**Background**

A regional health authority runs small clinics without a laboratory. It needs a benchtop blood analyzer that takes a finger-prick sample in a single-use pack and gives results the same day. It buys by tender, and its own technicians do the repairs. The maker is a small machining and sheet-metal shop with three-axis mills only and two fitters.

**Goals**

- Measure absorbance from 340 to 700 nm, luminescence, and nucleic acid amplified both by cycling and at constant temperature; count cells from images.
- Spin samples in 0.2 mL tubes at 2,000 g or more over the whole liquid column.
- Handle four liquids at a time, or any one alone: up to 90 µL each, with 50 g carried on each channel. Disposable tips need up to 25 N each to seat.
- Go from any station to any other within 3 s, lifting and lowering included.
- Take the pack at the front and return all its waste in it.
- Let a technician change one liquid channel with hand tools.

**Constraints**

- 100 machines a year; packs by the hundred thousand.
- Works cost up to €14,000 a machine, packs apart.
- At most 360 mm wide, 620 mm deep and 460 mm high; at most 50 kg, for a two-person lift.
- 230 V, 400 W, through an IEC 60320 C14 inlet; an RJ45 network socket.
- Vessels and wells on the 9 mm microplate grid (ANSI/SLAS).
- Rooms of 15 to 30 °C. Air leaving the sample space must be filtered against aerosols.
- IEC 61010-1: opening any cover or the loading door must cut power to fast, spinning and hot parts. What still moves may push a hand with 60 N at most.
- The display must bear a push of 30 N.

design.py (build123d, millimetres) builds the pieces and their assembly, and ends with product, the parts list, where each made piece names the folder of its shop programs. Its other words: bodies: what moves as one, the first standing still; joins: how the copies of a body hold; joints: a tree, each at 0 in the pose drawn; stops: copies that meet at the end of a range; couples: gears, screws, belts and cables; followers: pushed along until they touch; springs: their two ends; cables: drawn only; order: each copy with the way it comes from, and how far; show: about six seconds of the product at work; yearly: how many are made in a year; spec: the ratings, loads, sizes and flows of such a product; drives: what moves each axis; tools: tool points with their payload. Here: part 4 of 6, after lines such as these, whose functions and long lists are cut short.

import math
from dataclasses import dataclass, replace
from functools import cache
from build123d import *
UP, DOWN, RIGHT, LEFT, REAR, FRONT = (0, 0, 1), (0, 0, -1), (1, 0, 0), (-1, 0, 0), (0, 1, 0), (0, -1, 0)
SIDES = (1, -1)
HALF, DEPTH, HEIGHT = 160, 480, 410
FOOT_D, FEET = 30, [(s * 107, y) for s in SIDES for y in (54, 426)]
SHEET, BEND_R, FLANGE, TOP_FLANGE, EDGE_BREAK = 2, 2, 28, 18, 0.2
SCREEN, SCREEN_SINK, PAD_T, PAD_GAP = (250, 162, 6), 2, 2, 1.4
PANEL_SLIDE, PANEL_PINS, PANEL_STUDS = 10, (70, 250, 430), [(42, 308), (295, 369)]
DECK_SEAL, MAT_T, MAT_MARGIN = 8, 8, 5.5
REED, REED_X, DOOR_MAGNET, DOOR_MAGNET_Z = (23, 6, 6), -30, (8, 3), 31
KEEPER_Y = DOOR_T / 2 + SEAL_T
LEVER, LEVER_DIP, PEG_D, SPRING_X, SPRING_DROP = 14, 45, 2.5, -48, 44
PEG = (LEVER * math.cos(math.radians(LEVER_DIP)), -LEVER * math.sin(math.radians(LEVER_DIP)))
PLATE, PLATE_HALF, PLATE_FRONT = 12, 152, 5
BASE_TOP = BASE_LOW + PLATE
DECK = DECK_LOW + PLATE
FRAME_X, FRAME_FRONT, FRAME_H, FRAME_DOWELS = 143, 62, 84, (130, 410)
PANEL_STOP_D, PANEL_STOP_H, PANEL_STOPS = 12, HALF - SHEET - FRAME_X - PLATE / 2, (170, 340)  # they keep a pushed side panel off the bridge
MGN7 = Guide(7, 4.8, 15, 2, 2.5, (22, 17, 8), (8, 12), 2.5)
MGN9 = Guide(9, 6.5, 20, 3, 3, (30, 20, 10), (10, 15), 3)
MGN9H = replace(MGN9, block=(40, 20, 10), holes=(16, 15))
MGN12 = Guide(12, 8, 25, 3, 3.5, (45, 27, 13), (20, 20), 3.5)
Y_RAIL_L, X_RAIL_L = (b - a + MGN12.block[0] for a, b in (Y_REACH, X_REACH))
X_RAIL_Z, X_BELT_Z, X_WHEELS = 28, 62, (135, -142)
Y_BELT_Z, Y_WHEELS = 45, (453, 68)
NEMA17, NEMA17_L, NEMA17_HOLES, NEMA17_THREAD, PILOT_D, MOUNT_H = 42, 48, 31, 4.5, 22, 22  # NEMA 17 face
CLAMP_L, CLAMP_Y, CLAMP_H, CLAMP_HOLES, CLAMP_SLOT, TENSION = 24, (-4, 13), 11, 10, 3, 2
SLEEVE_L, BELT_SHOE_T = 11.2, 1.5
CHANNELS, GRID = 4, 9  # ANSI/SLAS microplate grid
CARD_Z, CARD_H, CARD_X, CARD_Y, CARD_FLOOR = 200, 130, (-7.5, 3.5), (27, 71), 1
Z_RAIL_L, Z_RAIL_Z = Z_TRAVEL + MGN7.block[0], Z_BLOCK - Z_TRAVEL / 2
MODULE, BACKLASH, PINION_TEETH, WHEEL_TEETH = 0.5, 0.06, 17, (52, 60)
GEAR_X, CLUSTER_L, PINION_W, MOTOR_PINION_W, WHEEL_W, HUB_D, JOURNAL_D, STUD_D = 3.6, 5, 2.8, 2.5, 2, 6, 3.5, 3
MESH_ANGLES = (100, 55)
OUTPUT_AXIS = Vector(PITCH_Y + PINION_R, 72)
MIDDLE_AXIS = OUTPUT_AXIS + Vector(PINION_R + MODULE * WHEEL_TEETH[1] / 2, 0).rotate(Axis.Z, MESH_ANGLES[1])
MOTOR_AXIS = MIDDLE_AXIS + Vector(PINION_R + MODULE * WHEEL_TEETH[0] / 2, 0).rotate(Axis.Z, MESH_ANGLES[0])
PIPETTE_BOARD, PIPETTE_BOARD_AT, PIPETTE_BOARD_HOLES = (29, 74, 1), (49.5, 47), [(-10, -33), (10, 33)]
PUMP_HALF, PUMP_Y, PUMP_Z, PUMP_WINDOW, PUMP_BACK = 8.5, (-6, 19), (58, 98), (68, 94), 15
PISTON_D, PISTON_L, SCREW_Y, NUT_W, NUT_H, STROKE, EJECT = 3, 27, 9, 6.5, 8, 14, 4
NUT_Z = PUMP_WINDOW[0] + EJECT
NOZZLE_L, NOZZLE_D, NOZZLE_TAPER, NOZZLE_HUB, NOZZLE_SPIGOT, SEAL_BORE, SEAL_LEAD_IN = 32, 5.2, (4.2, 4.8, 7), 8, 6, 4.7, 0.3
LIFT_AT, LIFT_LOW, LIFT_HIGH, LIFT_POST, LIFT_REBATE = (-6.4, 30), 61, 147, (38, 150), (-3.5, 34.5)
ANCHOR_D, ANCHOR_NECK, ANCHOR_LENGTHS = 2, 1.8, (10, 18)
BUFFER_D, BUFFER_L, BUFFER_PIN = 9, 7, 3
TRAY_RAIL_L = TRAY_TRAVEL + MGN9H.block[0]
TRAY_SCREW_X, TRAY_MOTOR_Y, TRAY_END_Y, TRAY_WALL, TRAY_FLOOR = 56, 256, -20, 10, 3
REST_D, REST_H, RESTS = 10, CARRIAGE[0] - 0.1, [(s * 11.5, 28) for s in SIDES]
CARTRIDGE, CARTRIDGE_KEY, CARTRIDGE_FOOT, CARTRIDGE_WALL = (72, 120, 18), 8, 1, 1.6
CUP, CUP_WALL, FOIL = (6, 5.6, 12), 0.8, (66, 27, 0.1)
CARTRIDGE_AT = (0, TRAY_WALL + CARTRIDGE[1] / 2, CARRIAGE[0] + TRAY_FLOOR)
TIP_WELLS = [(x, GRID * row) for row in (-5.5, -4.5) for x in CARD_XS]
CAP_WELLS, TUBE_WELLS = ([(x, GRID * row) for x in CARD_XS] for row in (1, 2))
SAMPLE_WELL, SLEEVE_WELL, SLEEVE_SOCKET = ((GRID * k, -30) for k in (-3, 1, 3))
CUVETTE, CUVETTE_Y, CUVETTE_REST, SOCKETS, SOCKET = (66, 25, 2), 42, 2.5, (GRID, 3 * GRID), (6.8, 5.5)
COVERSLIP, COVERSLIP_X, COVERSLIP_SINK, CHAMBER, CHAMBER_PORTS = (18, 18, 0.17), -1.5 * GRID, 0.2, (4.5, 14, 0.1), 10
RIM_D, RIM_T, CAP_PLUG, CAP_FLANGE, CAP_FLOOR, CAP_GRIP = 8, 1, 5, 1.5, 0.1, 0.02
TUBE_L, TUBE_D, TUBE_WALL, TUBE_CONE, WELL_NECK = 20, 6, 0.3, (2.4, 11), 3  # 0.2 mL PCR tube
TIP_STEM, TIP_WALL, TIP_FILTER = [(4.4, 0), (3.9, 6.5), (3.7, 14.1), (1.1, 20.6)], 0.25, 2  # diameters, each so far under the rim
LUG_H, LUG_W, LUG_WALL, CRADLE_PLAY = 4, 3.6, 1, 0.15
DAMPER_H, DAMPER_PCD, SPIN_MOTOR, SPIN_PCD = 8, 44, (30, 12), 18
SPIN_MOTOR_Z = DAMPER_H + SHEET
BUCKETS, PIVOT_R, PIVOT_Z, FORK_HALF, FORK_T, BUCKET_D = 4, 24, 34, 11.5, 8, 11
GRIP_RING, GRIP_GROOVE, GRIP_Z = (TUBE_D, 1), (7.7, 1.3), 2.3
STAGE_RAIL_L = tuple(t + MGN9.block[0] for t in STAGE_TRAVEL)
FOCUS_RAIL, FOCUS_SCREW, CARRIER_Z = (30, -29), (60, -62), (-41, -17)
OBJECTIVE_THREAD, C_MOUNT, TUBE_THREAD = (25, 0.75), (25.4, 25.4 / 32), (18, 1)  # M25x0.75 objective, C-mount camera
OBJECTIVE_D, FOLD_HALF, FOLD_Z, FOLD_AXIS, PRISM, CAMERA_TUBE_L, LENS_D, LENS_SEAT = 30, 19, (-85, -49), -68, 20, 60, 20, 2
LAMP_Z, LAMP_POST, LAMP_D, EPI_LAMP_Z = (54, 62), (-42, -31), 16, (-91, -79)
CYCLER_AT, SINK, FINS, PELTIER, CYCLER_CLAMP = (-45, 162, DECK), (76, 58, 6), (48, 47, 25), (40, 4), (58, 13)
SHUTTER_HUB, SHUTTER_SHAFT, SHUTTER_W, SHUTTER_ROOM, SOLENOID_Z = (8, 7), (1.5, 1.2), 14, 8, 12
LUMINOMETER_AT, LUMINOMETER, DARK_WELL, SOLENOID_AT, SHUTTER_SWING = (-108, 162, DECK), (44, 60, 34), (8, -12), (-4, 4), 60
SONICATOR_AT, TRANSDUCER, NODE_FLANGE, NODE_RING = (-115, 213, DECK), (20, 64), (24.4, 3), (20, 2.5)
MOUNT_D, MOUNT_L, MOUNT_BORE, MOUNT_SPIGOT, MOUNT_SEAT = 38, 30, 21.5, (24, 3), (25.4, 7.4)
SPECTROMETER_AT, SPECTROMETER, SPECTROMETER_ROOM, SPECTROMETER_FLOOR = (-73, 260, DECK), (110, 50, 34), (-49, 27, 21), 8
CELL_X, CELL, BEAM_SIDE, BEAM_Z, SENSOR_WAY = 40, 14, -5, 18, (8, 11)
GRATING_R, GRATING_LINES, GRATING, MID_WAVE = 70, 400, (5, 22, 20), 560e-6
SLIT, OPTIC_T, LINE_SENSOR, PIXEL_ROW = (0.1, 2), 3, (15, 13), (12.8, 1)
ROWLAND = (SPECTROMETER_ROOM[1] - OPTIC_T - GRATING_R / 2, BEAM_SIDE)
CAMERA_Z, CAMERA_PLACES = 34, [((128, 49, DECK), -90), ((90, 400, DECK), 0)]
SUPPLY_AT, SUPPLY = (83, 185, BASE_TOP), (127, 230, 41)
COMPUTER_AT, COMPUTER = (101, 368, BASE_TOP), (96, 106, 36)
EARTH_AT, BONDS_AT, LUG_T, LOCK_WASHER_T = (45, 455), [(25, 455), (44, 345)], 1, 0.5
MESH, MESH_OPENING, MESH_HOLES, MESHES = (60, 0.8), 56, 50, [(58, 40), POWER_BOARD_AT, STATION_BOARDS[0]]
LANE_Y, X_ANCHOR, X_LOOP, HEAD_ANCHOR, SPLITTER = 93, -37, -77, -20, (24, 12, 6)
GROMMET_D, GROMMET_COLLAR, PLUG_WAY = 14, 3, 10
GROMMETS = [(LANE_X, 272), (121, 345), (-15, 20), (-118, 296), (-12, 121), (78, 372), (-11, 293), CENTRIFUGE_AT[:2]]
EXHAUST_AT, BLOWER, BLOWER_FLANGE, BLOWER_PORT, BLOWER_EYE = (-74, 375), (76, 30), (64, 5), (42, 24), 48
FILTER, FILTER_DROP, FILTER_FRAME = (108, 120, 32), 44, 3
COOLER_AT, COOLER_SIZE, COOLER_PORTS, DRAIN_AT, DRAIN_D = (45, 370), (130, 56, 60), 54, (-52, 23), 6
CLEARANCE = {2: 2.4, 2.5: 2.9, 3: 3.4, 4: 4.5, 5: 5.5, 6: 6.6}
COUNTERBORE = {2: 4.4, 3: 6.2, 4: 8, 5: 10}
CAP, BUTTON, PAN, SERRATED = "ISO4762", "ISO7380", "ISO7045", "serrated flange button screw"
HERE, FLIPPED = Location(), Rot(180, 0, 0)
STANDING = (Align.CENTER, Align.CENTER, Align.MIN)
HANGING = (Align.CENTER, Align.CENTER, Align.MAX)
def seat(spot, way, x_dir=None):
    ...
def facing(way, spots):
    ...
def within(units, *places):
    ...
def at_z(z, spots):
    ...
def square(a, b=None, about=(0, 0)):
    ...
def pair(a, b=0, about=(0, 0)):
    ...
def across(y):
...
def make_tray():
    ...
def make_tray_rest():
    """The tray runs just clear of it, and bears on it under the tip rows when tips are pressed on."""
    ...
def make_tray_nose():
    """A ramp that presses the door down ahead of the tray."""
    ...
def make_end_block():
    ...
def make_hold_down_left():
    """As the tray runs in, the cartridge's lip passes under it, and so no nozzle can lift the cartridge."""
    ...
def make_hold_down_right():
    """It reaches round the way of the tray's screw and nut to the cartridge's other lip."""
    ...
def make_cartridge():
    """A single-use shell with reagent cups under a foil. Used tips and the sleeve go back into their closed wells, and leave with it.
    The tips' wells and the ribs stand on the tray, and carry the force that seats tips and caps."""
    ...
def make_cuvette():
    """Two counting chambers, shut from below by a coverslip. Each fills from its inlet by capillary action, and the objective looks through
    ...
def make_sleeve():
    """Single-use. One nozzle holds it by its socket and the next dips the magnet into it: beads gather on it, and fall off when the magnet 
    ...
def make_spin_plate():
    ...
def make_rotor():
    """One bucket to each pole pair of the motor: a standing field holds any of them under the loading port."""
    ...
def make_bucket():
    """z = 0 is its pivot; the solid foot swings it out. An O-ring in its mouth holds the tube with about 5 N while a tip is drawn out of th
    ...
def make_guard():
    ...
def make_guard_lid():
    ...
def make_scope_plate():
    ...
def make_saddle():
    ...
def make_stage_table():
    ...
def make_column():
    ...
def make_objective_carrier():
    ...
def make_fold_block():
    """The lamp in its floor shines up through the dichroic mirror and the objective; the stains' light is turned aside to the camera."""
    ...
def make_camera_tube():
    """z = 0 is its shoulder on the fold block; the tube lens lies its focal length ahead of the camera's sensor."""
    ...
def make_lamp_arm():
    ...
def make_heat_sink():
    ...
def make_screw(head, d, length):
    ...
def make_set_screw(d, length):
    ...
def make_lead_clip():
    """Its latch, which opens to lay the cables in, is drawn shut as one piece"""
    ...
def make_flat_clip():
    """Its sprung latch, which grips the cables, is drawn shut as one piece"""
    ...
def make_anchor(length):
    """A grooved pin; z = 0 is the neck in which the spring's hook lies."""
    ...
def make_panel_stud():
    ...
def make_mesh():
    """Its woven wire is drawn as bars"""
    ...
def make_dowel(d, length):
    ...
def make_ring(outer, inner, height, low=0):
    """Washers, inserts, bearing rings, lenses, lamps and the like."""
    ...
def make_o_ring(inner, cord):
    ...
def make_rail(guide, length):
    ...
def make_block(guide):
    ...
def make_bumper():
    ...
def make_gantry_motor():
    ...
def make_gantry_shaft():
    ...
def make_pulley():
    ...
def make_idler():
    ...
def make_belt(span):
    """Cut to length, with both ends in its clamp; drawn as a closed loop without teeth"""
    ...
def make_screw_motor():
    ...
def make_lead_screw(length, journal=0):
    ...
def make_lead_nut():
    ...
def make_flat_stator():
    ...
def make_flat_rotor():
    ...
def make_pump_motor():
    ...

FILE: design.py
def make_spin_stator():
    with BuildPart() as stator:
        turned((1.53, 0), (SPIN_MOTOR[0] / 2, 0), (SPIN_MOTOR[0] / 2, 2.8), (12.5, 2.8), (12.5, 8.4), (1.53, 8.4))
        with Locations(*SPIN_MOTOR_SCREWS.seats(0, [Pos(0, 0, -SPIN_MOTOR_Z)])):
            Hole(1, 3)
    return stator.part


def make_spin_bell():
    r, top = SPIN_MOTOR[0] / 2, SPIN_MOTOR[1]
    with BuildPart() as bell:
        turned((0, 0.5), (1.5, 0.5), (1.5, 8.5), (13, 8.5), (13, 3.2), (r, 3.2), (r, top), (2.98, top), (2.98, top + 4), (0, top + 4))
        with Locations(*ROTOR_SCREWS.seats(0, [Pos(0, 0, -SPIN_MOTOR_Z)])):
            Hole(1, 3.2)
    return bell.part


def make_stud_post(d, height, sides=0):
    """A rubber mount, or a hexagon standoff: an M3 stud below, a tapped hole above."""
    with BuildPart() as post:
        with BuildSketch():
            RegularPolygon(d / 2, sides, major_radius=False) if sides else Circle(d / 2)
        extrude(amount=height)
        Cylinder(1.5, 6, align=HANGING)
        with Locations((0, 0, height)):
            Hole(1.5, 5.5)
    return post.part


def make_unit(size, low=0, holes=(), d=0, grip=0):
    """A cased unit on z = low, with plain holes through it."""
    with BuildPart() as unit:
        with Locations((0, 0, low)):
            Box(*size, align=STANDING)
        if holes:
            with Locations(*[(x, y, low + size[2]) for x, y, _ in holes]):
                Hole(CLEARANCE[d] / 2, size[2])
                if grip:
                    Hole(COUNTERBORE[d] / 2 + 0.2, size[2] - grip)
    return unit.part


def make_sensor():
    with BuildPart() as sensor:
        Slab(-4, 16, -4, 4, 0, SENSOR_SCREW.grip)
        Slab(4, 16, -4, 4, 0, 9)
        with Locations((0, 0, SENSOR_SCREW.grip)):
            Hole(CLEARANCE[3] / 2, SENSOR_SCREW.grip)
    return sensor.part


def make_air_sensor():
    with BuildPart() as sensor:
        Slab(-5, 22, -5, 5, 0, SENSOR_SCREW.grip)
        with Locations((15, 0, 0)):
            Cylinder(3, 7, align=STANDING)
        with Locations((0, 0, SENSOR_SCREW.grip)):
            Hole(CLEARANCE[3] / 2, SENSOR_SCREW.grip)
    return sensor.part


def make_interlock():
    """Its plunger is drawn where the side panel holds it: pressed 2.5 of its 4 mm, 1.5 past the switching point."""
    with BuildPart() as switch:
        Slab(-10, 10, -3, 10, 0, INTERLOCK_SCREWS.grip)
        with Locations((0, 6, 0)):
            Cylinder(2, PANEL_STOP_H, align=STANDING)
        with Locations(*INTERLOCK_SCREWS.seats(INTERLOCK_SCREWS.grip)):
            Hole(CLEARANCE[2] / 2, INTERLOCK_SCREWS.grip)
    return switch.part


def make_fan(size, thick, holes, d):
    with BuildPart() as fan:
        with BuildSketch():
            RectangleRounded(size, size, 4)
            Circle(size / 2 - 2, mode=Mode.SUBTRACT)
            Circle(size / 5)
            Rectangle(size - 2, 2)
            with Locations(*square(holes)):
                Circle(CLEARANCE[d] / 2, mode=Mode.SUBTRACT)
        extrude(amount=-thick)
        with Locations((0, 0, -thick / 2)):
            with PolarLocations(size / 3 - 1.5, 6, 30):
                Box(size / 3.4, thick * 0.8, 1, rotation=(40, 0, 0))
    return fan.part


def make_panel_unit(fixing, plate, hole, inside):
    """A socket in the rear panel: a flange, and a body through the panel."""
    with BuildPart() as unit:
        Box(*plate, fixing.grip, align=STANDING)
        Box(hole[0] - 1, hole[1] - 1, inside, align=HANGING)
        with Locations((0, 0, fixing.grip)):
            Box(hole[0] - 4, min(hole[1] - 5, 18), 14, align=HANGING, mode=Mode.SUBTRACT)
        with Locations(*fixing.seats(fixing.grip)):
            Hole(CLEARANCE[3] / 2, fixing.grip)
    return unit.part


def make_air_conditioner():
    """Inside the rear panel: its warm side breathes through the panel, its cold side into the chamber. Its pan drains through the panel, by a nipple for a waste hose."""
    with BuildPart() as unit:
        with Locations((0, 0, -SHEET)):
            Box(*COOLER_SIZE, align=HANGING)
        with Locations(*at_z(-SHEET, pair(COOLER_PORTS))):
            Box(COOLER_PORTS - 8, 36, 8, align=HANGING, mode=Mode.SUBTRACT)
        with Locations(*at_z(-SHEET - COOLER_SIZE[2], pair(COOLER_PORTS))):
            with GridLocations(6, 1, 7, 1):
                Box(4, 40, 8, align=STANDING, mode=Mode.SUBTRACT)
        with Locations((*DRAIN_AT, -SHEET)):
            Cylinder(DRAIN_D / 2, 14, align=STANDING)
            Cylinder(DRAIN_D / 2 - 1, 14, align=STANDING, mode=Mode.SUBTRACT)
        with Locations(*COOLER_SCREWS.seats(0)):
            Hole(1.5, 6)
    return unit.part


def make_blower():
    """It draws from below, and blows through its flange; z = 0 is the flange's face, and y points down."""
    (size, thick), (wide, plate) = BLOWER, BLOWER_FLANGE
    with BuildPart() as blower:
        with BuildSketch(across(0)):
            with Locations((0, -plate - size / 2)):
                Circle(size / 2)
            Window(-BLOWER_PORT[0] / 2 - 2, BLOWER_PORT[0] / 2 + 2, -size / 2, 0)
            Window(-wide / 2, wide / 2, -plate, 0)
        extrude(amount=thick / 2, both=True)
        Box(*BLOWER_PORT, size / 2, align=HANGING, mode=Mode.SUBTRACT)
        with Locations(seat((0, thick / 2, -plate - size / 2), REAR)):  # the eye, round the wheel's hub; the blades are left out
            Cylinder(BLOWER_EYE / 2, thick - 3, align=HANGING, mode=Mode.SUBTRACT)
            with Locations((0, 0, -4)):
                Cylinder(BLOWER_EYE / 4, thick - 5, align=HANGING)
        with Locations(*EXHAUST_SCREWS.seats(SHEET)):
            Hole(EXHAUST_SCREWS.d / 2, plate)
    return blower.part


def make_filter():
    """A cassette with a gasket round its port. Its grille snaps off to change the pleated pack of 0.18 m2; the pack is left out"""
    width, size, high = FILTER
    with BuildPart() as cassette:
        with BuildSketch():
            with Locations((0, FILTER_DROP)):
                RectangleRounded(width, size, 4)
        extrude(amount=high)
        Box(*BLOWER_PORT, FILTER_FRAME, align=STANDING, mode=Mode.SUBTRACT)
        with BuildSketch(Plane.XY.offset(FILTER_FRAME)):
            with Locations((0, FILTER_DROP)):
                RectangleRounded(width - 4, size - 4, 2)
            with Locations(*[spot[:2] for spot in EXHAUST_SCREWS.spots]):
                Circle(4.5, mode=Mode.SUBTRACT)
        extrude(amount=high - FILTER_FRAME - 1.5, mode=Mode.SUBTRACT)
        with BuildSketch(Plane.XY.offset(high)):
            with Locations((0, FILTER_DROP)):
                with GridLocations(9, 1, 11, 1):
                    Rectangle(7, size - 8)
            with Locations(*[spot[:2] for spot in EXHAUST_SCREWS.spots]):
                Circle(6, mode=Mode.SUBTRACT)
        extrude(amount=-1.5, mode=Mode.SUBTRACT)
        with Locations(*EXHAUST_SCREWS.seats(SHEET + high)):
            CounterBoreHole(CLEARANCE[3] / 2, 3.5, high - FILTER_FRAME, high)
    return cassette.part


def make_cased(size, fixing, fins=0):
    """The supply or the computer, tapped from below."""
    with BuildPart() as case:
        Box(*size, align=STANDING)
        if fins:
            with Locations((0, 0, size[2])):
                with GridLocations(8, 1, fins, 1):
                    Box(4, size[1], 8, align=HANGING, mode=Mode.SUBTRACT)
        with Locations(*fixing.seats(0)):
            Hole(fixing.d / 2, 6)
    return case.part


def make_flanged(fixing, about, flange_size, outline, low):
    """A round unit with a flange of two holes, from z = low."""
    with BuildPart() as unit:
        turned(*outline)
        with BuildSketch(Plane.XY.offset(low)):
            SlotOverall(*flange_size, rotation=90)
            with Locations(*[(x - about[0], y - about[1]) for x, y, _ in fixing.spots]):
                Circle(CLEARANCE[3] / 2, mode=Mode.SUBTRACT)
            Circle(4, mode=Mode.SUBTRACT)
        extrude(amount=fixing.grip)
    return unit.part


def make_photomultiplier():
    return make_flanged(PMT_SCREWS, DARK_WELL, (41, 26), [(0, 0), (11.5, 0), (11.5, -50), (0, -50)], -PMT_SCREWS.grip)


def make_transducer():
    """Half a wave long; z = 0 is the flange at its node, a quarter wave behind the face that drives the horn."""
    (r, end), (rim, half) = ([size / 2 for size in sizes] for sizes in (TRANSDUCER, NODE_FLANGE))
    with BuildPart() as transducer:
        turned((0, -end), (r, -end), (r, -half), (rim, -half), (rim, half), (r, half), (r, end - 6), (8, end - 6), (8, end), (3, end), (3, end - 9), (0, end - 9))
    return transducer.part


def make_solenoid():
    with BuildPart() as solenoid:
        turned((0, -22), (8, -22), (8, 0), (1.53, 0), (1.53, -12), (0, -12))
        with Locations(*at_z(0, pair(0, 11))):
            Hole(1, 3)
    return solenoid.part


def make_solenoid_shaft():
    with BuildPart() as shaft:
        Cylinder(SHUTTER_SHAFT[0], 16.2, align=HANGING)
        extrude(flatted(*SHUTTER_SHAFT), amount=SHUTTER_HUB[1], dir=UP)
    return shaft.part


def make_objective():
    with BuildPart() as objective:
        r = OBJECTIVE_THREAD[0] / 2
        turned((0, -5), (r, -5), (r, 0), (OBJECTIVE_D / 2, 0), (OBJECTIVE_D / 2, 40), (12, 46), (7, 52), (0, 52))
    return objective.part


def make_mirror():
    """A glass cube with the mirror on its diagonal."""
    with BuildPart() as cube:
        Box(PRISM, PRISM, PRISM)
    return cube.part


def make_scope_camera():
    with BuildPart() as camera:
        Box(29, 29, 30, align=STANDING)
        Cylinder(C_MOUNT[0] / 2, 6, align=STANDING, mode=Mode.SUBTRACT)
    return camera.part


def make_board_camera():
    with BuildPart() as camera:
        Slab(-11, 11, -14, 0, CAMERA_Z - 11, CAMERA_Z + 11)
        with Locations(seat((0, 0, CAMERA_Z), FRONT)):
            Cylinder(6, 24, align=STANDING)
        with Locations(*CAMERA_SCREWS.seats(0)):
            Hole(1, 4)
    return camera.part


def make_grating():
    """Its grooves stand upright, so the spectrum spreads sideways; x = 0 is its back."""
    thick, wide, high = GRATING
    with BuildPart() as grating:
        Slab(0, thick, -wide / 2, wide / 2, 0, high)
        with Locations((ROWLAND[0] + GRATING_R / 2 - SPECTROMETER_ROOM[0], 0, BEAM_Z - SPECTROMETER_FLOOR)):
            Sphere(GRATING_R, rotation=(0, 0, 90), mode=Mode.SUBTRACT)
    return grating.part


def make_slit():
    with BuildPart() as slit:
        turned((2, 0), (3.5, 0), (3.5, OPTIC_T), (0, OPTIC_T), (0, OPTIC_T - 0.2), (2, OPTIC_T - 0.2))
        Box(*SLIT, OPTIC_T, align=STANDING, mode=Mode.SUBTRACT)
    return slit.part


def make_line_sensor():
    """Its row of pixels runs along x."""
    with BuildPart() as sensor:
        Box(*LINE_SENSOR, OPTIC_T, align=STANDING)
        with Locations((0, 0, OPTIC_T)):
            Box(*PIXEL_ROW, 0.1, align=HANGING, mode=Mode.SUBTRACT)
    return sensor.part


def make_ball_plunger():
    with BuildPart() as plunger:
        turned((0, 0), (2, 0), (2, 1.6 - TRAY_WALL), (1.2, 1.6 - TRAY_WALL), (0.8, 0.9 - TRAY_WALL), (0.3, 0.6 - TRAY_WALL), (0, 0.6 - TRAY_WALL))
    return plunger.part


def make_grommet():
    """Its collar stands above a spill. The split foam insert that closes round the cables is left out"""
    r = GROMMET_D / 2
    with BuildPart() as grommet:
        turned((r - 1.2, GROMMET_COLLAR), (r + 1.5, GROMMET_COLLAR), (r + 1.5, 0), (r, 0), (r, -PLATE), (r - 1.2, -PLATE))
    return grommet.part


def make_tip():
    """z = 0 is the underside of its rim. Its slim stem passes a cap's mouth, and a full draw of 99 uL stands 3 under its filter."""
    (d, high), outside = SOCKET, [(size / 2, -down) for size, down in TIP_STEM]
    with BuildPart() as tip:
        turned(*outside[::-1], (RIM_D / 2, 0), (RIM_D / 2, RIM_T), (d / 2, RIM_T), (d / 2, high), (NOZZLE_TAPER[1] / 2 - 0.1, high), (NOZZLE_TAPER[0] / 2 - 0.06, 0),
               *[(r - TIP_WALL, z) for r, z in outside])
    return tip.part


def make_tip_filter():
    """A porous plug, which lets air through and stops drops and aerosol."""
    (top, _), (below, down) = TIP_STEM[:2]
    with BuildPart() as plug:
        Cone(top / 2 - TIP_WALL - (top - below) / 2 * TIP_FILTER / down, top / 2 - TIP_WALL, TIP_FILTER, align=HANGING)
    return plug.part


def make_tube():
    """z = 0 is the underside of its rim. A tip whose rim rests on the cap ends 0.5 above the floor."""
    r, tip, low = TUBE_D / 2, TUBE_CONE[0] / 2, RIM_T - TUBE_L
    knee = low + TUBE_CONE[1]
    with BuildPart() as tube:
        turned((0, low), (tip, low), (r, knee), (r, 0), (RIM_D / 2, 0), (RIM_D / 2, RIM_T), (r - TUBE_WALL, RIM_T), (r - TUBE_WALL, knee), (tip - TUBE_WALL, low + 0.4), (0, low + 0.4))
    return tube.part


def make_tube_cap():
    """A nozzle presses it into a tube and carries the tube by it; a tip pierces its floor of foil. z = 0 is the underside of its flange."""
    r, floor = TUBE_D / 2 - TUBE_WALL + CAP_GRIP, CAP_FLOOR - CAP_PLUG
    with BuildPart() as cap:
        turned((0, -CAP_PLUG), (r - 0.3, -CAP_PLUG), (r, 0.5 - CAP_PLUG), (r, 0), (SOCKET[0] / 2, 0), (SOCKET[0] / 2, CAP_FLANGE), (NOZZLE_TAPER[1] / 2 - 0.1, CAP_FLANGE), (NOZZLE_TAPER[0] / 2 - 0.05, floor), (0, floor))
    return cap.part


# ---------------------------------------------------------------- order of assembly

SCREWS = {}
BODIES = {"frame": []}
CHANNEL_NUMBERS = range(1, CHANNELS + 1)
SCREW_NAMES = {CAP: "Screw", BUTTON: "Button screw", PAN: "Pan screw", SERRATED: "Serrated screw"}


def copies(piece, *numbers):
    return [f"{piece}-{n}" for n in numbers or [1]]


def several(piece, count, set_number=1):
    return copies(piece, *range((set_number - 1) * count + 1, set_number * count + 1))


def carried(body, names):
    BODIES.setdefault(body, []).extend(names)
    return names


def put(names, way=UP, travel=60, body="frame", **how):
    names = [names] if isinstance(names, str) else names
    carried(body, [n for n in names if n[0] != "@" and not any(n in held for held in BODIES.values())])
    return [{"put": names, "from": [round(v, 4) for v in way], "travel": travel, **how}]


def drive(fixing, *places, body="frame"):
    """Drives a fixing's screws at each place, and numbers them."""
    steps = []
    for place in places or [HERE]:
        fitted, seats = SCREWS.setdefault((fixing.head, fixing.d, fixing.length), []), fixing.seats(fixing.grip, [place])
        names = copies(f"{SCREW_NAMES[fixing.head]} M{fixing.d}x{fixing.length}", *range(len(fitted) + 1, len(fitted) + len(seats) + 1))
        fitted += seats
        steps += put(names, Plane(seats[0]).z_dir, fixing.length + 2, body)
    return steps


def group(name, *steps):
    return [{"group": name, "steps": [step for some in steps for step in some]}]


def screws(head, d, length):
    return [place * make_screw(head, d, length) for place in SCREWS[head, d, length]]


def guide(rail, blocks, place, fixing, on, moves):
    return put([rail, *carried(moves, blocks)], Plane(place).z_dir, body=on) + drive(fixing, place, body=on)


def bumpers(number, place, fixing, body="frame"):
    return put(several("Bumper", 2, number), Plane(place).z_dir, body=body) + drive(fixing, place, body=body)


def screw_drive(number, screw, place, name, body="frame"):
    """A lead screw motor on its bracket, built aside."""
    return group(f"{name} drive", put(f"Motor bracket-{number}", body=body),
                 put([f"Screw motor-{number}", *carried(f"{name} screw", [screw])], -Plane(place).z_dir, 300, body), drive(SCREW_MOTOR_SCREWS, place, body=body))


def lead_nut(number, place, body):
    return put(f"Lead nut-{number}", -Plane(place).z_dir, 30, body) + drive(NUT_SCREWS, place, body=body)


def belt_drive(number, name, motor, idler, body):
    out = Plane(motor).z_dir
    return (group(f"{name} motor", put([f"Gantry motor-{number}", *carried(f"{name} pulley", [f"Gantry shaft-{number}"])], body=body),
                  put(f"Pulley-{number}", -out, body=f"{name} pulley"), put(f"Set screw M3x5-{number}", Plane(motor).x_dir, 10, f"{name} pulley"), put(f"Motor mount-{number}", -out, body=body))
            + put(f"@{name} motor", out) + drive(GANTRY_MOTOR_SCREWS, motor, body=body)
            + put(f"Idler sleeve-{number}", out, body=body) + put(f"Idler-{number}", out, body=f"{name} idler") + put(f"Washer M3-{number}", out, body=body) + drive(IDLER_SCREW, idler, body=body)
            + [{"put": carried(body, [f"{name.upper()} belt-1"]), "in_place": "wound"}])


def backing_pin(n):
    return f"Pin 2x8-{len(PIVOT_PINS) + n}"


def card_pins():
    first = len(PIVOT_PINS) + CHANNELS + 1
    return copies("Pin 2x8", *range(first, first + CHANNELS * len(CARD_PINS)))


def pipette_card(n):
    card, slide, plunger = CARDS[n - 1], SLIDES[n - 1], f"plunger {n}"
    return group(
        f"card {n}",
        put(f"Card frame-{n}", body="head"),
        put([f"Pin 3x12-{n}", f"Pin 2x12-{n}"], FRONT, body="head"), put(f"Z buffer-{n}", FRONT, body="head"), put(backing_pin(n), RIGHT, body="head"), put(f"Upper anchor-{n}", LEFT, body="head"),
        put([f"Flat motor-{n}", *carried(f"motor {n}", [f"Flat motor rotor-{n}"])], LEFT, body="head"), drive(FLAT_MOTOR_SCREWS, card, body="head"),
        put(f"Motor pinion-{n}", RIGHT, body=f"motor {n}"), put(f"Lead guide-{n}", FRONT, body="head"), drive(GUIDE_SCREWS, card, body="head"),
        guide(f"Z rail-{n}", [f"Z block-{n}"], card * Z_RAIL, Z_RAIL_SCREWS, "head", f"slide {n}"),
        group(f"pump {n}", put(f"Pump body-{n}", body=f"slide {n}"), put(f"Lower anchor-{n}", REAR, body=f"slide {n}")),
        put(f"@pump {n}", FRONT), drive(PUMP_SCREWS, slide * Z_CARRIAGE, body=f"slide {n}"), put(f"Lift spring-{n}", LEFT, body="head"),
        put(f"Plunger nut-{n}", FRONT, body=plunger),
        put([f"Pump motor-{n}", *carried(f"pump screw {n}", [f"Pump screw-{n}"])], UP, body=f"slide {n}"), drive(PUMP_MOTOR_SCREWS, slide, body=f"slide {n}"), put(f"Lead clamp-{n}", body=f"slide {n}"),
        put(f"Piston-{n}", DOWN, body=plunger),
        group(f"nozzle {n}", put(f"Nozzle-{n}", body=f"slide {n}"), *[put(ring, body=f"slide {n}") for ring in several("O-ring", 2, n)]), put(f"@nozzle {n}", DOWN),
        put(f"Set screw M3x4-{n}", LEFT, 10, f"slide {n}"),
        put(f"Stripper-{n}", DOWN, body=plunger), drive(STRIPPER_SCREWS, slide, body=plunger),
        put(f"Rack-{n}", RIGHT, body=f"slide {n}"), drive(RACK_SCREWS, slide, body=f"slide {n}"),
        group(f"middle gear {n}", put(f"Pinion-{2 * n - 1}", body=f"middle gear {n}"), put(f"First wheel-{n}", LEFT, body=f"middle gear {n}")), put(f"@middle gear {n}", RIGHT),
        group(f"output gear {n}", put(f"Pinion-{2 * n}", body=f"output gear {n}"), put(f"Second wheel-{n}", RIGHT, body=f"output gear {n}")), put(f"@output gear {n}", RIGHT),
        put(several("Gear stud", 2, n), RIGHT, body="head"),
        put(f"Pipette board-{n}", LEFT, body="head"), drive(PIPETTE_BOARD_SCREWS, card, body="head"))

def microscope():
    return group(
        "microscope",
        put("Scope plate-1"),
        group("focus",
              put("Column-1"), guide("Short rail-2", ["Block 9-3"], SCOPE * FOCUS_GUIDE, STAGE_Y_RAIL_SCREWS, "frame", "carrier"), put(copies("Pin 4x20", 5, 6), FRONT),
              group("carrier", put("Objective carrier-1", body="carrier"), lead_nut(4, SCOPE * FOCUS_NUT, "carrier")), put("@carrier", FRONT),
              drive(CARRIAGE_SCREWS, SCOPE * FOCUS_GUIDE, body="carrier"),
              screw_drive(4, "Focus screw-1", SCOPE * FOCUS_DRIVE, "focus"), put("@focus drive", DOWN), drive(BRACKET_SCREWS, SCOPE * FOCUS_DRIVE),
              group("fold", put("Fold block-1"), put("Mirror-1"), put("Epi lamp-1", DOWN)), put("@fold", FRONT), drive(FOLD_SCREWS, SCOPE)),
        put("@focus", DOWN), drive(COLUMN_SCREWS, SCOPE), put("Objective-1", body="carrier"),
        guide("Stage rail-1", ["Block 9-1"], SCOPE * STAGE_X_RAIL, STAGE_X_RAIL_SCREWS, "frame", "saddle"), bumpers(6, SCOPE * STAGE_X_RAIL, STAGE_X_BUMPERS),
        put("Home sensor-5"), drive(SENSOR_SCREW, SCOPE * STAGE_HOME),
        group("saddle", put("Saddle-1", body="saddle"), lead_nut(2, SCOPE * STAGE_X_NUT, "saddle")), put("@saddle"), drive(CARRIAGE_SCREWS, SCOPE * STAGE_X_RAIL, body="saddle"),
        screw_drive(2, "Stage x screw-1", SCOPE * STAGE_X_DRIVE, "stage x"), put("@stage x drive", RIGHT, 120), drive(BRACKET_SCREWS, SCOPE * STAGE_X_DRIVE),
        guide("Short rail-1", ["Block 9-2"], SCOPE * STAGE_Y_RAIL, STAGE_Y_RAIL_SCREWS, "saddle", "table"), bumpers(7, SCOPE * STAGE_Y_RAIL, STAGE_Y_BUMPERS, "saddle"),
        group("table", put("Stage table-1", body="table"), lead_nut(3, SCOPE * STAGE_Y_NUT, "table")), put("@table"), drive(CARRIAGE_SCREWS, SCOPE * STAGE_Y_RAIL, body="table"),
        screw_drive(3, "Stage y screw-1", SCOPE * STAGE_Y_DRIVE, "stage y", "saddle"), put("@stage y drive", REAR, 80), drive(BRACKET_SCREWS, SCOPE * STAGE_Y_DRIVE, body="saddle"),
        put("Lamp arm-1"), drive(LAMP_ARM_SCREWS, SCOPE), put("Scope lamp-1"))


def centrifuge():
    pins = [put(f"Pin 2x8-{k}", Plane(place).z_dir, 12, "rotor") for k, place in enumerate(PIVOT_PINS, 1)]
    return [
        *put(several("Damper", 3)),
        *group("spin motor", put("Spin plate-1"), put(["Spin motor-1", *carried("rotor", ["Spin motor bell-1"])]), drive(SPIN_MOTOR_SCREWS, CENTRIFUGE)),
        *put("@spin motor"), *drive(DAMPER_SCREWS, CENTRIFUGE),
        *group("rotor", put("Rotor-1", body="rotor"), *[put(f"{part}-{k}", body=f"bucket {k}") for k in range(1, BUCKETS + 1) for part in ("Bucket", "Grip ring")], *pins),
        *put("@rotor"), *drive(ROTOR_SCREWS, CENTRIFUGE, body="rotor"),
        *put("Guard-1"), *drive(GUARD_SCREWS, CENTRIFUGE), *put("Guard lid-1"), *drive(GUARD_LID_SCREWS, CENTRIFUGE)]


def stations():
    return [
        *group("cycler", put("Heat sink-1"), put("Peltier module-1"), put("Cycler block-1"), put("Cycler clamp-1"), drive(CYCLER_CLAMP_SCREWS, CYCLER), put("Thermistor-1", RIGHT)),
        *put("@cycler"), *drive(SINK_SCREWS, CYCLER), *put("Sink fan-1", DOWN), *drive(SINK_FAN_SCREWS, CYCLER),
        *group("dark box", put("Dark box-1"), put("Well window-1", DOWN), put(["Solenoid-1", *carried("shutter", ["Solenoid shaft-1"])]), drive(SOLENOID_SCREWS, DARK_BOX), put("Shutter-1", DOWN, body="shutter")),
        *put("@dark box"), *drive(LUMINOMETER_SCREWS, DARK_BOX), *put("Dark cap-1"), *put("Photomultiplier-1", DOWN, 20), *drive(PMT_SCREWS, DARK_BOX),
        *group("reader", put("Reader block-1"), put("Heater-1", RIGHT), put("Set screw M3x5-7", FRONT, 12),
               put("LED bar-1", REAR), put("Photodiode bar-1", FRONT), drive(READER_BAR_SCREWS, *[AT_READER * bar for bar in READER_BARS])),
        *put(copies("Reader spacer", 1, 2)), *put("@reader"), *drive(READER_SCREWS, AT_READER),
        *group("stack", put("Transducer-1"), put("Horn-1"), put("Transducer ring-1", UP, 120), put("Transducer ring-2", DOWN)),
        *put("Transducer mount-1", DOWN, 20), *put("@stack", DOWN, 120), *put("Transducer clamp-1", DOWN), *drive(SONICATOR_SCREWS, SONICATOR),
        *group("spectrometer", put("Spectrometer-1"), put("Grating-1"), put("Slit-1"), put("Line sensor-1"), put("Spectrometer lamp-1", RIGHT), put("Spectrometer lid-1"), drive(SPECTROMETER_LID_SCREWS, AT_SPECTROMETER)),
        *put("@spectrometer"), *drive(SPECTROMETER_SCREWS, AT_SPECTROMETER),
        *put("Tool nest-1"), *drive(NEST_SCREW, NEST), *group("magnet tool", put("Magnet tool-1"), put("Magnet-1", DOWN)), *put("@magnet tool"),
        *[step for k, place in enumerate(CAMERAS, 1) for step in
          group(f"camera {k}", put(f"Camera bracket-{k}"), put(f"Camera-{k}", -Plane(place).y_dir), drive(CAMERA_SCREWS, place)) + put(f"@camera {k}") + drive(CAMERA_FOOT_SCREWS, place)]]


def tray():
    return [
        *[step for k, rail in enumerate(TRAY_RAIL, 1) for step in guide(f"Tray rail-{k}", [f"Tray block-{k}"], TRAY * rail, TRAY_RAIL_SCREWS, "frame", "tray") + bumpers(3 + k, TRAY * rail, TRAY_BUMPERS)],
        *put(copies("Home sensor", 3, 4)), *drive(SENSOR_SCREW, *[TRAY * home for home in TRAY_HOMES]), *put(several("Tray rest", len(RESTS))), *drive(REST_SCREWS, TRAY),
        *group("tray", put("Tray-1", body="tray"), lead_nut(1, TRAY * TRAY_NUT, "tray"), put("Tray nose-1", FRONT, body="tray"), drive(NOSE_SCREWS, TRAY, body="tray"), put("Ball plunger-1", REAR, 15, "tray")),
        *put("@tray"), *drive(TRAY_SCREWS, *[TRAY * block for block in TRAY_CARRIAGE], body="tray"),
        *screw_drive(1, "Tray screw-1", TRAY * TRAY_DRIVE, "tray"), *put("@tray drive", REAR, 300), *drive(BRACKET_SCREWS, TRAY * TRAY_DRIVE),
        *group("end bearing", put("End block-1"), put(["Bearing outer ring-1", *carried("tray screw", ["Bearing inner ring-1"])], REAR)), *put("@end bearing", FRONT), *drive(END_BLOCK_SCREWS, TRAY)]


def gantry():
    return [
        *[step for k, frame in enumerate(FRAMES, 1) for step in guide(f"Y rail-{k}", [f"Block 12-{k}"], frame * Y_RAIL, Y_RAIL_SCREWS, "frame", "bridge") + bumpers(k, frame * Y_RAIL, Y_BUMPERS)],
        *put(copies("Shoe", 1, 2), body="bridge"), *drive(SHOE_SCREWS, *[BRIDGE * shoe * Y_CARRIAGE for shoe in SHOES], body="bridge"),
        *group("arm", put("Belt arm-1", body="bridge"), put("Belt clamp-1", RIGHT, body="bridge"), drive(CLAMP_SCREWS, BRIDGE * Y_CLAMP, body="bridge"),
               put(copies("Set screw M3x5", 3, 4), UP, 10, "bridge"), put("Flat clip-2", FRONT, body="bridge"), drive(CLIP_SCREW, FLAT_CLIPS[1], body="bridge")),
        *put("@arm", LEFT, 30), *drive(ARM_SCREWS, BRIDGE * SHOES[0], body="bridge"), *put("Belt shoe-1", FRONT, 30, "bridge"),
        *group("bridge",
               put("Beam-1", body="bridge"), guide("X rail-1", ["Block 12-3"], BRIDGE * X_RAIL, X_RAIL_SCREWS, "bridge", "head"), bumpers(3, BRIDGE * X_RAIL, X_BUMPERS, "bridge"),
               put("Home sensor-2", FRONT, body="bridge"), drive(SENSOR_SCREW, BRIDGE * X_HOME, body="bridge"), put("Flat clip-3", body="bridge"), drive(CLIP_SCREW, FLAT_CLIPS[2], body="bridge"),
               group("head plate", put("Head plate-1", body="head"), put(card_pins(), FRONT, body="head"), put("Belt clamp-2", REAR, body="head"), drive(CLAMP_SCREWS, HEAD * X_CLAMP, body="head")),
               put("@head plate", FRONT), drive(HEAD_SCREWS, HEAD * X_CARRIAGE, body="head"), belt_drive(2, "x", BRIDGE * X_MOTOR, BRIDGE * X_IDLER, "bridge"),
               put("Belt shoe-2", LEFT, 30, "head"), put(copies("Set screw M3x5", 5, 6), UP, 10, "head"),
               put("Head cap-1", body="head"), drive(CAP_SCREWS, HEAD, body="head"), put(["Flat clip-4", "Bus splitter-1"], body="head"), drive(CLIP_SCREW, FLAT_CLIPS[3], body="head"),
               *[pipette_card(n) + put(f"@card {n}", FRONT, 120) + drive(CARD_SCREWS, CARDS[n - 1], body="head") for n in CHANNEL_NUMBERS]),
        *put("@bridge", UP, 120), *drive(BEAM_SCREWS, *[BRIDGE * shoe for shoe in SHOES], body="bridge")]


def side_panel(number, hand):
    out = SIDES[number - 1]
    return [*group(f"{hand} side", put(f"Side {hand}-1"), put(several("Panel stud", len(PANEL_STUDS), number), (-out, 0, 0)), put(f"Vent mat-{number}", (-out, 0, 0))),
            {"put": [f"@{hand} side"], "path": [[0, PANEL_SLIDE, 0], [60 * out, 0, 0]]}]


def cartridge():
    """A cartridge in the tray is the gauge for both hold-downs."""
    tips, tubes = len(TIP_WELLS), len(TUBE_WELLS) + 1
    return [
        *group("cartridge",
               put("Cartridge-1", body="tray"), put("Foil-1", body="tray"), *[put([f"Tip-{k}", f"Tip filter-{k}"], body="tray") for k in range(1, tips + 1)],
               put(several("Tube", tubes) + ["Sleeve-1"], body="tray"), put(several("Tube cap", tubes), body="tray"),
               group("cuvette", put("Cuvette-1", body="tray"), put("Coverslip-1", DOWN, body="tray")), put("@cuvette")),
        *put("@cartridge"), *put("Hold-down left-1"), *put("Hold-down right-1", RIGHT), *drive(LEFT_HOLD_SCREWS, TRAY), *drive(RIGHT_HOLD_SCREWS, TRAY)]


def covers():
    both = lambda fixing: drive(fixing) + drive(fixing.mirrored())
    return [
        *put("Post right-1", RIGHT), *put("Post left-1", LEFT), *both(POST_SCREWS), *put(copies("Deck seal", 1, 2)),
        *group("front", put("Front panel-1"), put(copies("Insert M3x4", 1, 2), REAR), put("Door spring-1"), put("Door-1", REAR, body="door"), put("Door magnet-1", REAR, body="door"),
               group("keeper", put("Door keeper-1"), put("Door seal-1", FRONT), put("Door switch-1", REAR)), put("@keeper", REAR), drive(KEEPER_SCREWS, AT_HINGE)),
        *put("@front", FRONT), *drive(FRONT_LOW_SCREWS), *drive(FRONT_DECK_SCREWS),
        *group("rear", put("Rear panel-1"), put(several("Clinch nut M3", 4) + several("Clinch nut M4", 4) + several("Lead clip", 2), FRONT),
               put(["Exhaust blower-1", "Bay fan-1", "Air conditioner-1", "Lock washer-4"], FRONT), put("Earth lug-4", FRONT), put(["Filter-1", "Mains inlet-1", "Network socket-1"], REAR),
               drive(EXHAUST_SCREWS, EXHAUST), drive(BAY_FAN_SCREWS, BAY), drive(PANEL_EARTH_SCREW, PANEL_EARTH), put(several("Lock nut M4", 5), FRONT),
               drive(COOLER_SCREWS, COOLER), drive(INLET_SCREWS, INLET), drive(NETWORK_SCREWS, NETWORK)),
        *put("@rear", REAR), *drive(REAR_LOW_SCREWS), *drive(REAR_DECK_SCREWS),
        *group("hood", put("Bezel-1"), put(several("Insert M3x5", 4), -SCREEN_PLANE.z_dir), put("Rail right-1", RIGHT), put("Rail left-1", LEFT), both(BEZEL_FIXING),
               put("Touchscreen-1", -SCREEN_PLANE.z_dir),
               *[group(f"strap {k}", put(f"Screen strap-{k}"), put(f"Screen pad-{k}", SCREEN_PLANE.z_dir)) + put(f"@strap {k}", -SCREEN_PLANE.z_dir) for k in (1, 2)], drive(SCREEN_SCREWS, *SCREEN_STRAPS),
               put("Top cover-1"), both(TOP_SCREWS)),
        *put("@hood", UP, 140), *both(RAIL_TAB_SCREW), *drive(TOP_REAR_SCREWS),
        *side_panel(1, "right"), *side_panel(2, "left"), *both(SIDE_REAR_SCREW), *both(SIDE_TOP_SCREW)]


ORDER = [
    *put("Base-1"), *put(several("Foot", 4) + several("Pin 4x12", len(PANEL_PIN_SEATS)) + several("Mesh screen", len(MESHES)), DOWN), *drive(MESH_SCREWS, *MESH_SEATS),
    *drive(EARTH_STUD), *put(several("Lock washer", 3)), *put(several("Earth lug", 3)), *put("Lock nut M4-6"), *drive(BOND_SCREWS),
    *put("Power supply-1"), *drive(SUPPLY_SCREWS, Pos(SUPPLY_AT)), *put("Computer-1"), *drive(COMPUTER_SCREWS, Pos(COMPUTER_AT)),
    *put(several("Standoff", 4 * len(BOARDS))), *put(["Power board-1", *copies("Station board", 1, 2), *copies("Stepper board", 1, 2)]), *drive(POWER_BOARD_SCREWS, BOARDS[0]), *drive(BOARD_SCREWS, *BOARDS[1:]),
    *group("deck",
           put("Deck-1"), put(several("Pin 4x20", 4)), tray(), cartridge(), put(several("Leg", 4), DOWN), drive(LEG_TOPS),
           put(several("Grommet", len(GROMMETS))), put("Cable trough-1"), put("Flat clip-1"), *[drive(screw, AT_TROUGH) for screw in TROUGH_SCREWS],
           centrifuge(), stations(), microscope(), put("@microscope", UP, 120), drive(SCOPE_SCREWS, SCOPE),
           group("camera tube", put("Camera tube-1"), put("Emission filter-1", LEFT, 80), put("Tube lens-1", LEFT, 80), put("Scope camera-1", LEFT)), put("@camera tube", LEFT, 30),
           group("right frame", put("Gantry frame-1"), put("Home sensor-1", LEFT), drive(SENSOR_SCREW, FRAMES[0] * Y_HOME), belt_drive(1, "y", FRAMES[0] * Y_MOTOR, FRAMES[0] * Y_IDLER, "frame")),
           group("left frame", put("Gantry frame-2"), put("Air sensor-1", RIGHT), drive(SENSOR_SCREW, AIR_SENSOR)),
           put("@right frame"), put("@left frame"), drive(FRAME_SCREWS, *FRAMES),
           put(["Interlock-1", *several("Panel stop", 2)], RIGHT), put(["Interlock-2", *several("Panel stop", 2, 2)], LEFT),
           drive(INTERLOCK_SCREWS, *[frame * switch for frame, switch in zip(FRAMES, INTERLOCKS)])),
    *put("@deck", UP, 120), *drive(LEG_FEET),
    *gantry(),
    *covers(),
]


def cog(x, axis, tooth, way=RIGHT):
    """A gear's place on a card, with a tooth at that angle from the rear."""
    return seat((x, axis.X, axis.Y), way, Vector(REAR).rotate(Axis.X, tooth))


def each(places, piece):
    return [place * piece for place in places]


SCREW_DRIVES = [TRAY * TRAY_DRIVE, SCOPE * STAGE_X_DRIVE, SCOPE * STAGE_Y_DRIVE, SCOPE * FOCUS_DRIVE]
BELT_MOTORS, BELT_IDLERS, CLAMPS = [FRAMES[0] * Y_MOTOR, BRIDGE * X_MOTOR], [FRAMES[0] * Y_IDLER, BRIDGE * X_IDLER], [BRIDGE * Y_CLAMP, HEAD * X_CLAMP]
BUMPER_PLACES = [*Y_BUMPERS.seats(0, within(FRAMES, Y_RAIL)), *X_BUMPERS.seats(0, [BRIDGE * X_RAIL]), *TRAY_BUMPERS.seats(0, within([TRAY], *TRAY_RAIL)),
                 *STAGE_X_BUMPERS.seats(0, [SCOPE * STAGE_X_RAIL]), *STAGE_Y_BUMPERS.seats(0, [SCOPE * STAGE_Y_RAIL])]
ON_CARTRIDGE = TRAY * Pos(CARTRIDGE_AT) * Pos(0, 0, CARTRIDGE[2])
UNDER_DECK = SONICATOR * Pos(0, 0, -PLATE)
AT_NODE = UNDER_DECK * Pos(0, 0, MOUNT_SEAT[1] / 2 - MOUNT_L)
CYCLER_BLOCK = CYCLER * Pos(0, 0, SINK[2] + PELTIER[1])
NOZZLE_SEAT = Pos(0, 0, PUMP_Z[0])
EARTH_SEATS = [*facing(UP, at_z(BASE_TOP, [EARTH_AT, *BONDS_AT])), PANEL_EARTH * Pos(0, 0, -SHEET) * FLIPPED]

if __name__ == "__main__":
    assembly = Compound(children=[
        HERE * make_base(),  # Base-1
        HERE * make_front_panel(),  # Front panel-1
        AT_HINGE * make_door(),  # Door-1
        AT_HINGE * DOOR_MAGNET_SEAT * FLIPPED * make_dowel(*DOOR_MAGNET),  # Door magnet-1
        AT_HINGE * REED_SEAT * make_unit(REED),  # Door switch-1
        AT_HINGE * make_door_keeper(),  # Door keeper-1
        AT_HINGE * seat((0, KEEPER_Y, 0), FRONT, RIGHT) * make_door_seal(),  # Door seal-1
        AT_HINGE * Pos(SPRING_X, PEG[0], PEG_D / 2 - SPRING_DROP) * make_door_spring(),  # Door spring-1
        HERE * make_bezel(),  # Bezel-1
        SCREEN_PLANE.offset(-SCREEN_SINK).location * make_unit(SCREEN, -SCREEN[2]),  # Touchscreen-1
        *each(SCREEN_STRAPS, make_screen_strap()),  # Screen strap
        *each(SCREEN_STRAPS, make_screen_pad()),  # Screen pad
        HERE * make_post_right(),  # Post right-1
        HERE * make_post_left(),  # Post left-1
        HERE * make_rail_right(),  # Rail right-1
        HERE * make_rail_left(),  # Rail left-1
        HERE * make_side_right(),  # Side right-1
        HERE * make_side_left(),  # Side left-1
        *each(PANEL_STUD_SEATS, make_panel_stud()),  # Panel stud
        *each([seat((0, 0, DECK - PLATE / 2), (0, 0, s), (s, 0, 0)) for s in SIDES], make_deck_seal()),  # Deck seal
        *each([Plane.YZ.offset(x).location for x in (HALF - SHEET - MAT_T, SHEET - HALF)], make_vent_mat()),  # Vent mat
        *each(within(PANEL_PIN_SEATS, Pos(0, 0, -9.5)), make_dowel(4, 12)),  # Pin 4x12
        *each(MESH_SEATS, make_mesh()),  # Mesh screen
        HERE * make_top_cover(),  # Top cover-1
        HERE * make_rear_panel(),  # Rear panel-1
        *each(KEEPER_SCREWS.seats(0, [AT_HINGE]), make_ring(4, 3, 4, -4)),  # Insert M3x4
        *each(SCREEN_SCREWS.seats(0, SCREEN_STRAPS), make_ring(4, 3, 5, -5)),  # Insert M3x5
        *each(facing(UP, at_z(0, FEET)), make_foot()),  # Foot
        *each(facing(UP, LEG_FEET.spots), make_leg()),  # Leg
        HERE * make_deck(),  # Deck-1
        *each(facing(UP, at_z(DECK, GROMMETS)), make_grommet()),  # Grommet
        *each(FRAMES, make_gantry_frame()),  # Gantry frame
        *each(within(FRAMES, *[Pos(0, y, -PLATE) for y in FRAME_DOWELS]) + within([SCOPE], *[stop * Pos(0, 0, -6) for stop in FOCUS_STOPS]), make_dowel(4, 20)),  # Pin 4x20
        *each(within(FRAMES, Y_RAIL), make_rail(MGN12, Y_RAIL_L)),  # Y rail
        BRIDGE * X_RAIL * make_rail(MGN12, X_RAIL_L),  # X rail-1
        *each([BRIDGE * shoe * Y_CARRIAGE for shoe in SHOES] + [HEAD * X_CARRIAGE], make_block(MGN12)),  # Block 12
        *each(BUMPER_PLACES, make_bumper()),  # Bumper
        *each(within([BRIDGE], *SHOES), make_shoe()),  # Shoe
        BRIDGE * make_beam(),  # Beam-1
        BRIDGE * make_belt_arm(),  # Belt arm-1
        *each(BELT_MOTORS, make_motor_mount()),  # Motor mount
        *each(within(BELT_MOTORS, Pos(0, 0, MOUNT_H) * FLIPPED), make_gantry_motor()),  # Gantry motor
        *each(within(BELT_MOTORS, Pos(0, 0, 2)), make_gantry_shaft()),  # Gantry shaft
        *each(BELT_MOTORS, make_pulley()),  # Pulley
        *each(BELT_IDLERS, make_idler()),  # Idler
        *each(BELT_IDLERS, make_idler_sleeve()),  # Idler sleeve
        *each(within(BELT_IDLERS, Pos(0, 0, SLEEVE_L)), make_ring(7, 3.2, 0.5)),  # Washer M3
        BELT_MOTORS[0] * make_belt(Y_WHEELS[0] - Y_WHEELS[1]),  # Y belt-1
        BELT_MOTORS[1] * make_belt(X_WHEELS[0] - X_WHEELS[1]),  # X belt-1
        *each(CLAMPS, make_belt_clamp()),  # Belt clamp
        *each(within(BELT_MOTORS, PULLEY_SCREW) + within(CLAMPS, *[BELT_SHOE * Pos(x, 0, BELT_SHOE_T + 5) for x, _ in pair(CLAMP_HOLES)]) + [AT_READER * HEATER_SCREW * Pos(0, 0, -2)], make_set_screw(3, 5)),  # Set screw M3x5
        *each(within(SLIDES, NOZZLE_SCREW * Pos(0, 0, -0.515)), make_set_screw(3, 4)),  # Set screw M3x4
        *each(within(CLAMPS, BELT_SHOE), make_belt_shoe()),  # Belt shoe
        AT_TROUGH * make_cable_trough(),  # Cable trough-1
        *each(FLAT_CLIPS, make_flat_clip()),  # Flat clip
        *each(LEAD_CLIPS, make_lead_clip()),  # Lead clip
        HEAD * Pos(0, LANE_Y, CARD_H + SHEET) * make_unit(SPLITTER),  # Bus splitter-1
        *each([FRAMES[0] * Y_HOME, BRIDGE * X_HOME, *within([TRAY], *TRAY_HOMES), SCOPE * STAGE_HOME], make_sensor()),  # Home sensor
        HEAD * make_head_plate(),  # Head plate-1
        HEAD * make_head_cap(),  # Head cap-1
        *each(CARDS, make_card_frame()),  # Card frame

        *each(within(CARDS, Z_LOW_STOP * Pos(0, 0, -4.5)), make_dowel(2, 12)),  # Pin 2x12
        *each(within(CARDS, Z_TOP_STOP * Pos(0, 0, -4.5)), make_dowel(BUFFER_PIN, 12)),  # Pin 3x12
        *each(within(CARDS, Z_TOP_STOP), make_ring(BUFFER_D, BUFFER_PIN - 0.1, BUFFER_L)),  # Z buffer
        *each(CARDS, make_lead_guide()),  # Lead guide
        *each(SLIDES, make_lead_clamp()),  # Lead clamp
        *each(within(CARDS, UPPER_ANCHOR), make_anchor(ANCHOR_LENGTHS[0])),  # Upper anchor
        *each(within(SLIDES, LOWER_ANCHOR), make_anchor(ANCHOR_LENGTHS[1])),  # Lower anchor
        *each(within(SLIDES, Pos(*LIFT_AT, LIFT_LOW + ANCHOR_D / 2)), make_lift_spring()),  # Lift spring
        *each(within(CARDS, cog(CARD_FLOOR, MOTOR_AXIS, MESH_ANGLES[0])), make_flat_stator()),  # Flat motor
        *each(within(CARDS, cog(CARD_FLOOR, MOTOR_AXIS, MESH_ANGLES[0])), make_flat_rotor()),  # Flat motor rotor
        *each(within(CARDS, cog(GEAR_X, MOTOR_AXIS, MESH_ANGLES[0] + 180)), make_motor_pinion()),  # Motor pinion
        *each(within(CARDS, cog(GEAR_X + CLUSTER_L, MIDDLE_AXIS, MESH_ANGLES[1] + 180, LEFT), cog(GEAR_X, OUTPUT_AXIS, 180)), make_pinion()),  # Pinion
        *each(within(CARDS, cog(GEAR_X + CLUSTER_L - PINION_W, MIDDLE_AXIS, MESH_ANGLES[0] + 180 / WHEEL_TEETH[0], LEFT)), make_first_wheel()),  # First wheel
        *each(within(CARDS, cog(GEAR_X + PINION_W, OUTPUT_AXIS, MESH_ANGLES[1] + 180 / WHEEL_TEETH[1])), make_second_wheel()),  # Second wheel
        *each(within(CARDS, cog(CARD_X[1], MIDDLE_AXIS, 0), cog(CARD_X[1], OUTPUT_AXIS, 0)), make_gear_stud()),  # Gear stud
        *each(within(CARDS, seat((PIPETTE_BOARD_SCREWS.spots[0][0], *PIPETTE_BOARD_AT), LEFT, FRONT)), make_pipette_board()),  # Pipette board
        *each(within(CARDS, Z_RAIL), make_rail(MGN7, Z_RAIL_L)),  # Z rail
        *each(within(SLIDES, Z_CARRIAGE), make_block(MGN7)),  # Z block
        *each(SLIDES, make_pump_body()),  # Pump body
        *each(within(SLIDES, RACK_AT), make_rack()),  # Rack
        *each(within(SLIDES, Pos(0, SCREW_Y, PUMP_Z[1])), make_pump_motor()),  # Pump motor
        *each(within(SLIDES, Pos(0, SCREW_Y, PUMP_WINDOW[0] + 1)), make_ring(4, 0, 38.9)),  # Pump screw
        *each(SLIDES, make_plunger_nut()),  # Plunger nut
        *each(within(SLIDES, Pos(0, 0, NUT_Z)), make_piston()),  # Piston
        *each(within(SLIDES, NOZZLE_SEAT), make_nozzle()),  # Nozzle
        *each(within(SLIDES, *[NOZZLE_SEAT * Pos(0, 0, z) for z in (3.8, 4.9)]), make_o_ring(PISTON_D, 1)),  # O-ring
        *each(SLIDES, make_stripper()),  # Stripper
        *each(within([TRAY], *TRAY_RAIL), make_rail(MGN9H, TRAY_RAIL_L)),  # Tray rail
        SCOPE * STAGE_X_RAIL * make_rail(MGN9, STAGE_RAIL_L[0]),  # Stage rail-1
        *each(within([SCOPE], STAGE_Y_RAIL, FOCUS_GUIDE), make_rail(MGN9, STAGE_RAIL_L[1])),  # Short rail
        *each(within([TRAY], *TRAY_CARRIAGE), make_block(MGN9H)),  # Tray block
        *each(within([SCOPE], STAGE_X_RAIL, STAGE_Y_RAIL, FOCUS_GUIDE), make_block(MGN9)),  # Block 9
        *each(SCREW_DRIVES, make_motor_bracket()),  # Motor bracket
        *each(SCREW_DRIVES, make_screw_motor()),  # Screw motor
        SCREW_DRIVES[0] * make_lead_screw(TRAY_MOTOR_Y - TRAY_END_Y, 5),  # Tray screw-1
        SCREW_DRIVES[1] * make_lead_screw(105),  # Stage x screw-1
        SCREW_DRIVES[2] * make_lead_screw(55),  # Stage y screw-1
        SCREW_DRIVES[3] * make_lead_screw(40),  # Focus screw-1
        *each([TRAY * TRAY_NUT, *within([SCOPE], STAGE_X_NUT, STAGE_Y_NUT, FOCUS_NUT)], make_lead_nut()),  # Lead nut
        TRAY * make_tray(),  # Tray-1
        *each(REST_SCREWS.seats(0, [TRAY]), make_tray_rest()),  # Tray rest
        TRAY * make_tray_nose(),  # Tray nose-1
        TRAY * BALL_PLUNGER * make_ball_plunger(),  # Ball plunger-1
        TRAY * make_end_block(),  # End block-1
        TRAY * END_BEARING * FLIPPED * make_ring(10, 5.4, 4),  # Bearing outer ring-1
        TRAY * END_BEARING * FLIPPED * make_ring(5.2, 3, 4),  # Bearing inner ring-1
        TRAY * Pos(CARTRIDGE_AT) * make_cartridge(),  # Cartridge-1
        TRAY * make_hold_down_left(),  # Hold-down left-1
        TRAY * make_hold_down_right(),  # Hold-down right-1
        ON_CARTRIDGE * Pos(0, -GRID) * make_unit(FOIL),  # Foil-1
        *each(within([ON_CARTRIDGE], *facing(UP, at_z(LUG_H, TIP_WELLS))), make_tip()),  # Tip
        *each(within([ON_CARTRIDGE], *facing(UP, at_z(LUG_H, TIP_WELLS))), make_tip_filter()),  # Tip filter
        *each(within([ON_CARTRIDGE], *facing(UP, at_z(LUG_H, [*TUBE_WELLS, SAMPLE_WELL]))), make_tube()),  # Tube
        *each(within([ON_CARTRIDGE], *facing(UP, at_z(LUG_H, CAP_WELLS) + at_z(LUG_H + RIM_T, [SAMPLE_WELL]))), make_tube_cap()),  # Tube cap
        ON_CARTRIDGE * Pos(*SLEEVE_WELL, LUG_H) * make_sleeve(),  # Sleeve-1
        ON_CARTRIDGE * Pos(0, CUVETTE_Y, CUVETTE_REST) * make_cuvette(),  # Cuvette-1
        ON_CARTRIDGE * Pos(COVERSLIP_X, CUVETTE_Y, CUVETTE_REST + COVERSLIP_SINK) * make_unit(COVERSLIP, -COVERSLIP[2]),  # Coverslip-1
        *each(DAMPER_SCREWS.seats(-DAMPER_H, [CENTRIFUGE]), make_stud_post(8, DAMPER_H)),  # Damper
        CENTRIFUGE * make_spin_plate(),  # Spin plate-1
        CENTRIFUGE * Pos(0, 0, SPIN_MOTOR_Z) * make_spin_stator(),  # Spin motor-1
        CENTRIFUGE * Pos(0, 0, SPIN_MOTOR_Z) * make_spin_bell(),  # Spin motor bell-1
        CENTRIFUGE * make_rotor(),  # Rotor-1
        *each(within([CENTRIFUGE], *FORKS), make_bucket()),  # Bucket
        *each(within(within([CENTRIFUGE], *FORKS), Pos(0, 0, GRIP_Z)), make_o_ring(*GRIP_RING)),  # Grip ring
        *each(within([CENTRIFUGE], *[pin * FLIPPED for pin in PIVOT_PINS]) + within(CARDS, BACKING_PIN * Pos(0, 0, -5.3)) + within(CARDS, *within(CARD_PINS, Pos(0, 0, -3))), make_dowel(2, 8)),  # Pin 2x8
        CENTRIFUGE * make_guard(),  # Guard-1
        CENTRIFUGE * make_guard_lid(),  # Guard lid-1
        SCOPE * make_scope_plate(),  # Scope plate-1
        SCOPE * make_saddle(),  # Saddle-1
        SCOPE * make_stage_table(),  # Stage table-1
        SCOPE * make_column(),  # Column-1
        SCOPE * make_objective_carrier(),  # Objective carrier-1
        SCOPE * Pos(0, 0, CARRIER_Z[1]) * make_objective(),  # Objective-1
        SCOPE * make_fold_block(),  # Fold block-1
        SCOPE * Pos(0, 0, FOLD_AXIS) * make_mirror(),  # Mirror-1
        SCOPE * Pos(0, 0, EPI_LAMP_Z[0]) * make_ring(LAMP_D, 0, EPI_LAMP_Z[1] - EPI_LAMP_Z[0]),  # Epi lamp-1
        SCOPE * CAMERA_TUBE * make_camera_tube(),  # Camera tube-1
        SCOPE * CAMERA_TUBE * Pos(0, 0, LENS_SEAT) * make_ring(LENS_D, 0, 3),  # Emission filter-1
        SCOPE * CAMERA_TUBE * Pos(0, 0, LENS_SEAT + 3) * make_ring(LENS_D, 0, 5),  # Tube lens-1
        SCOPE * CAMERA_TUBE * Pos(0, 0, CAMERA_TUBE_L) * make_scope_camera(),  # Scope camera-1
        SCOPE * make_lamp_arm(),  # Lamp arm-1
        SCOPE * Pos(0, 0, LAMP_Z[0]) * make_ring(LAMP_D, 0, LAMP_Z[1] - LAMP_Z[0]),  # Scope lamp-1
        CYCLER * make_heat_sink(),  # Heat sink-1
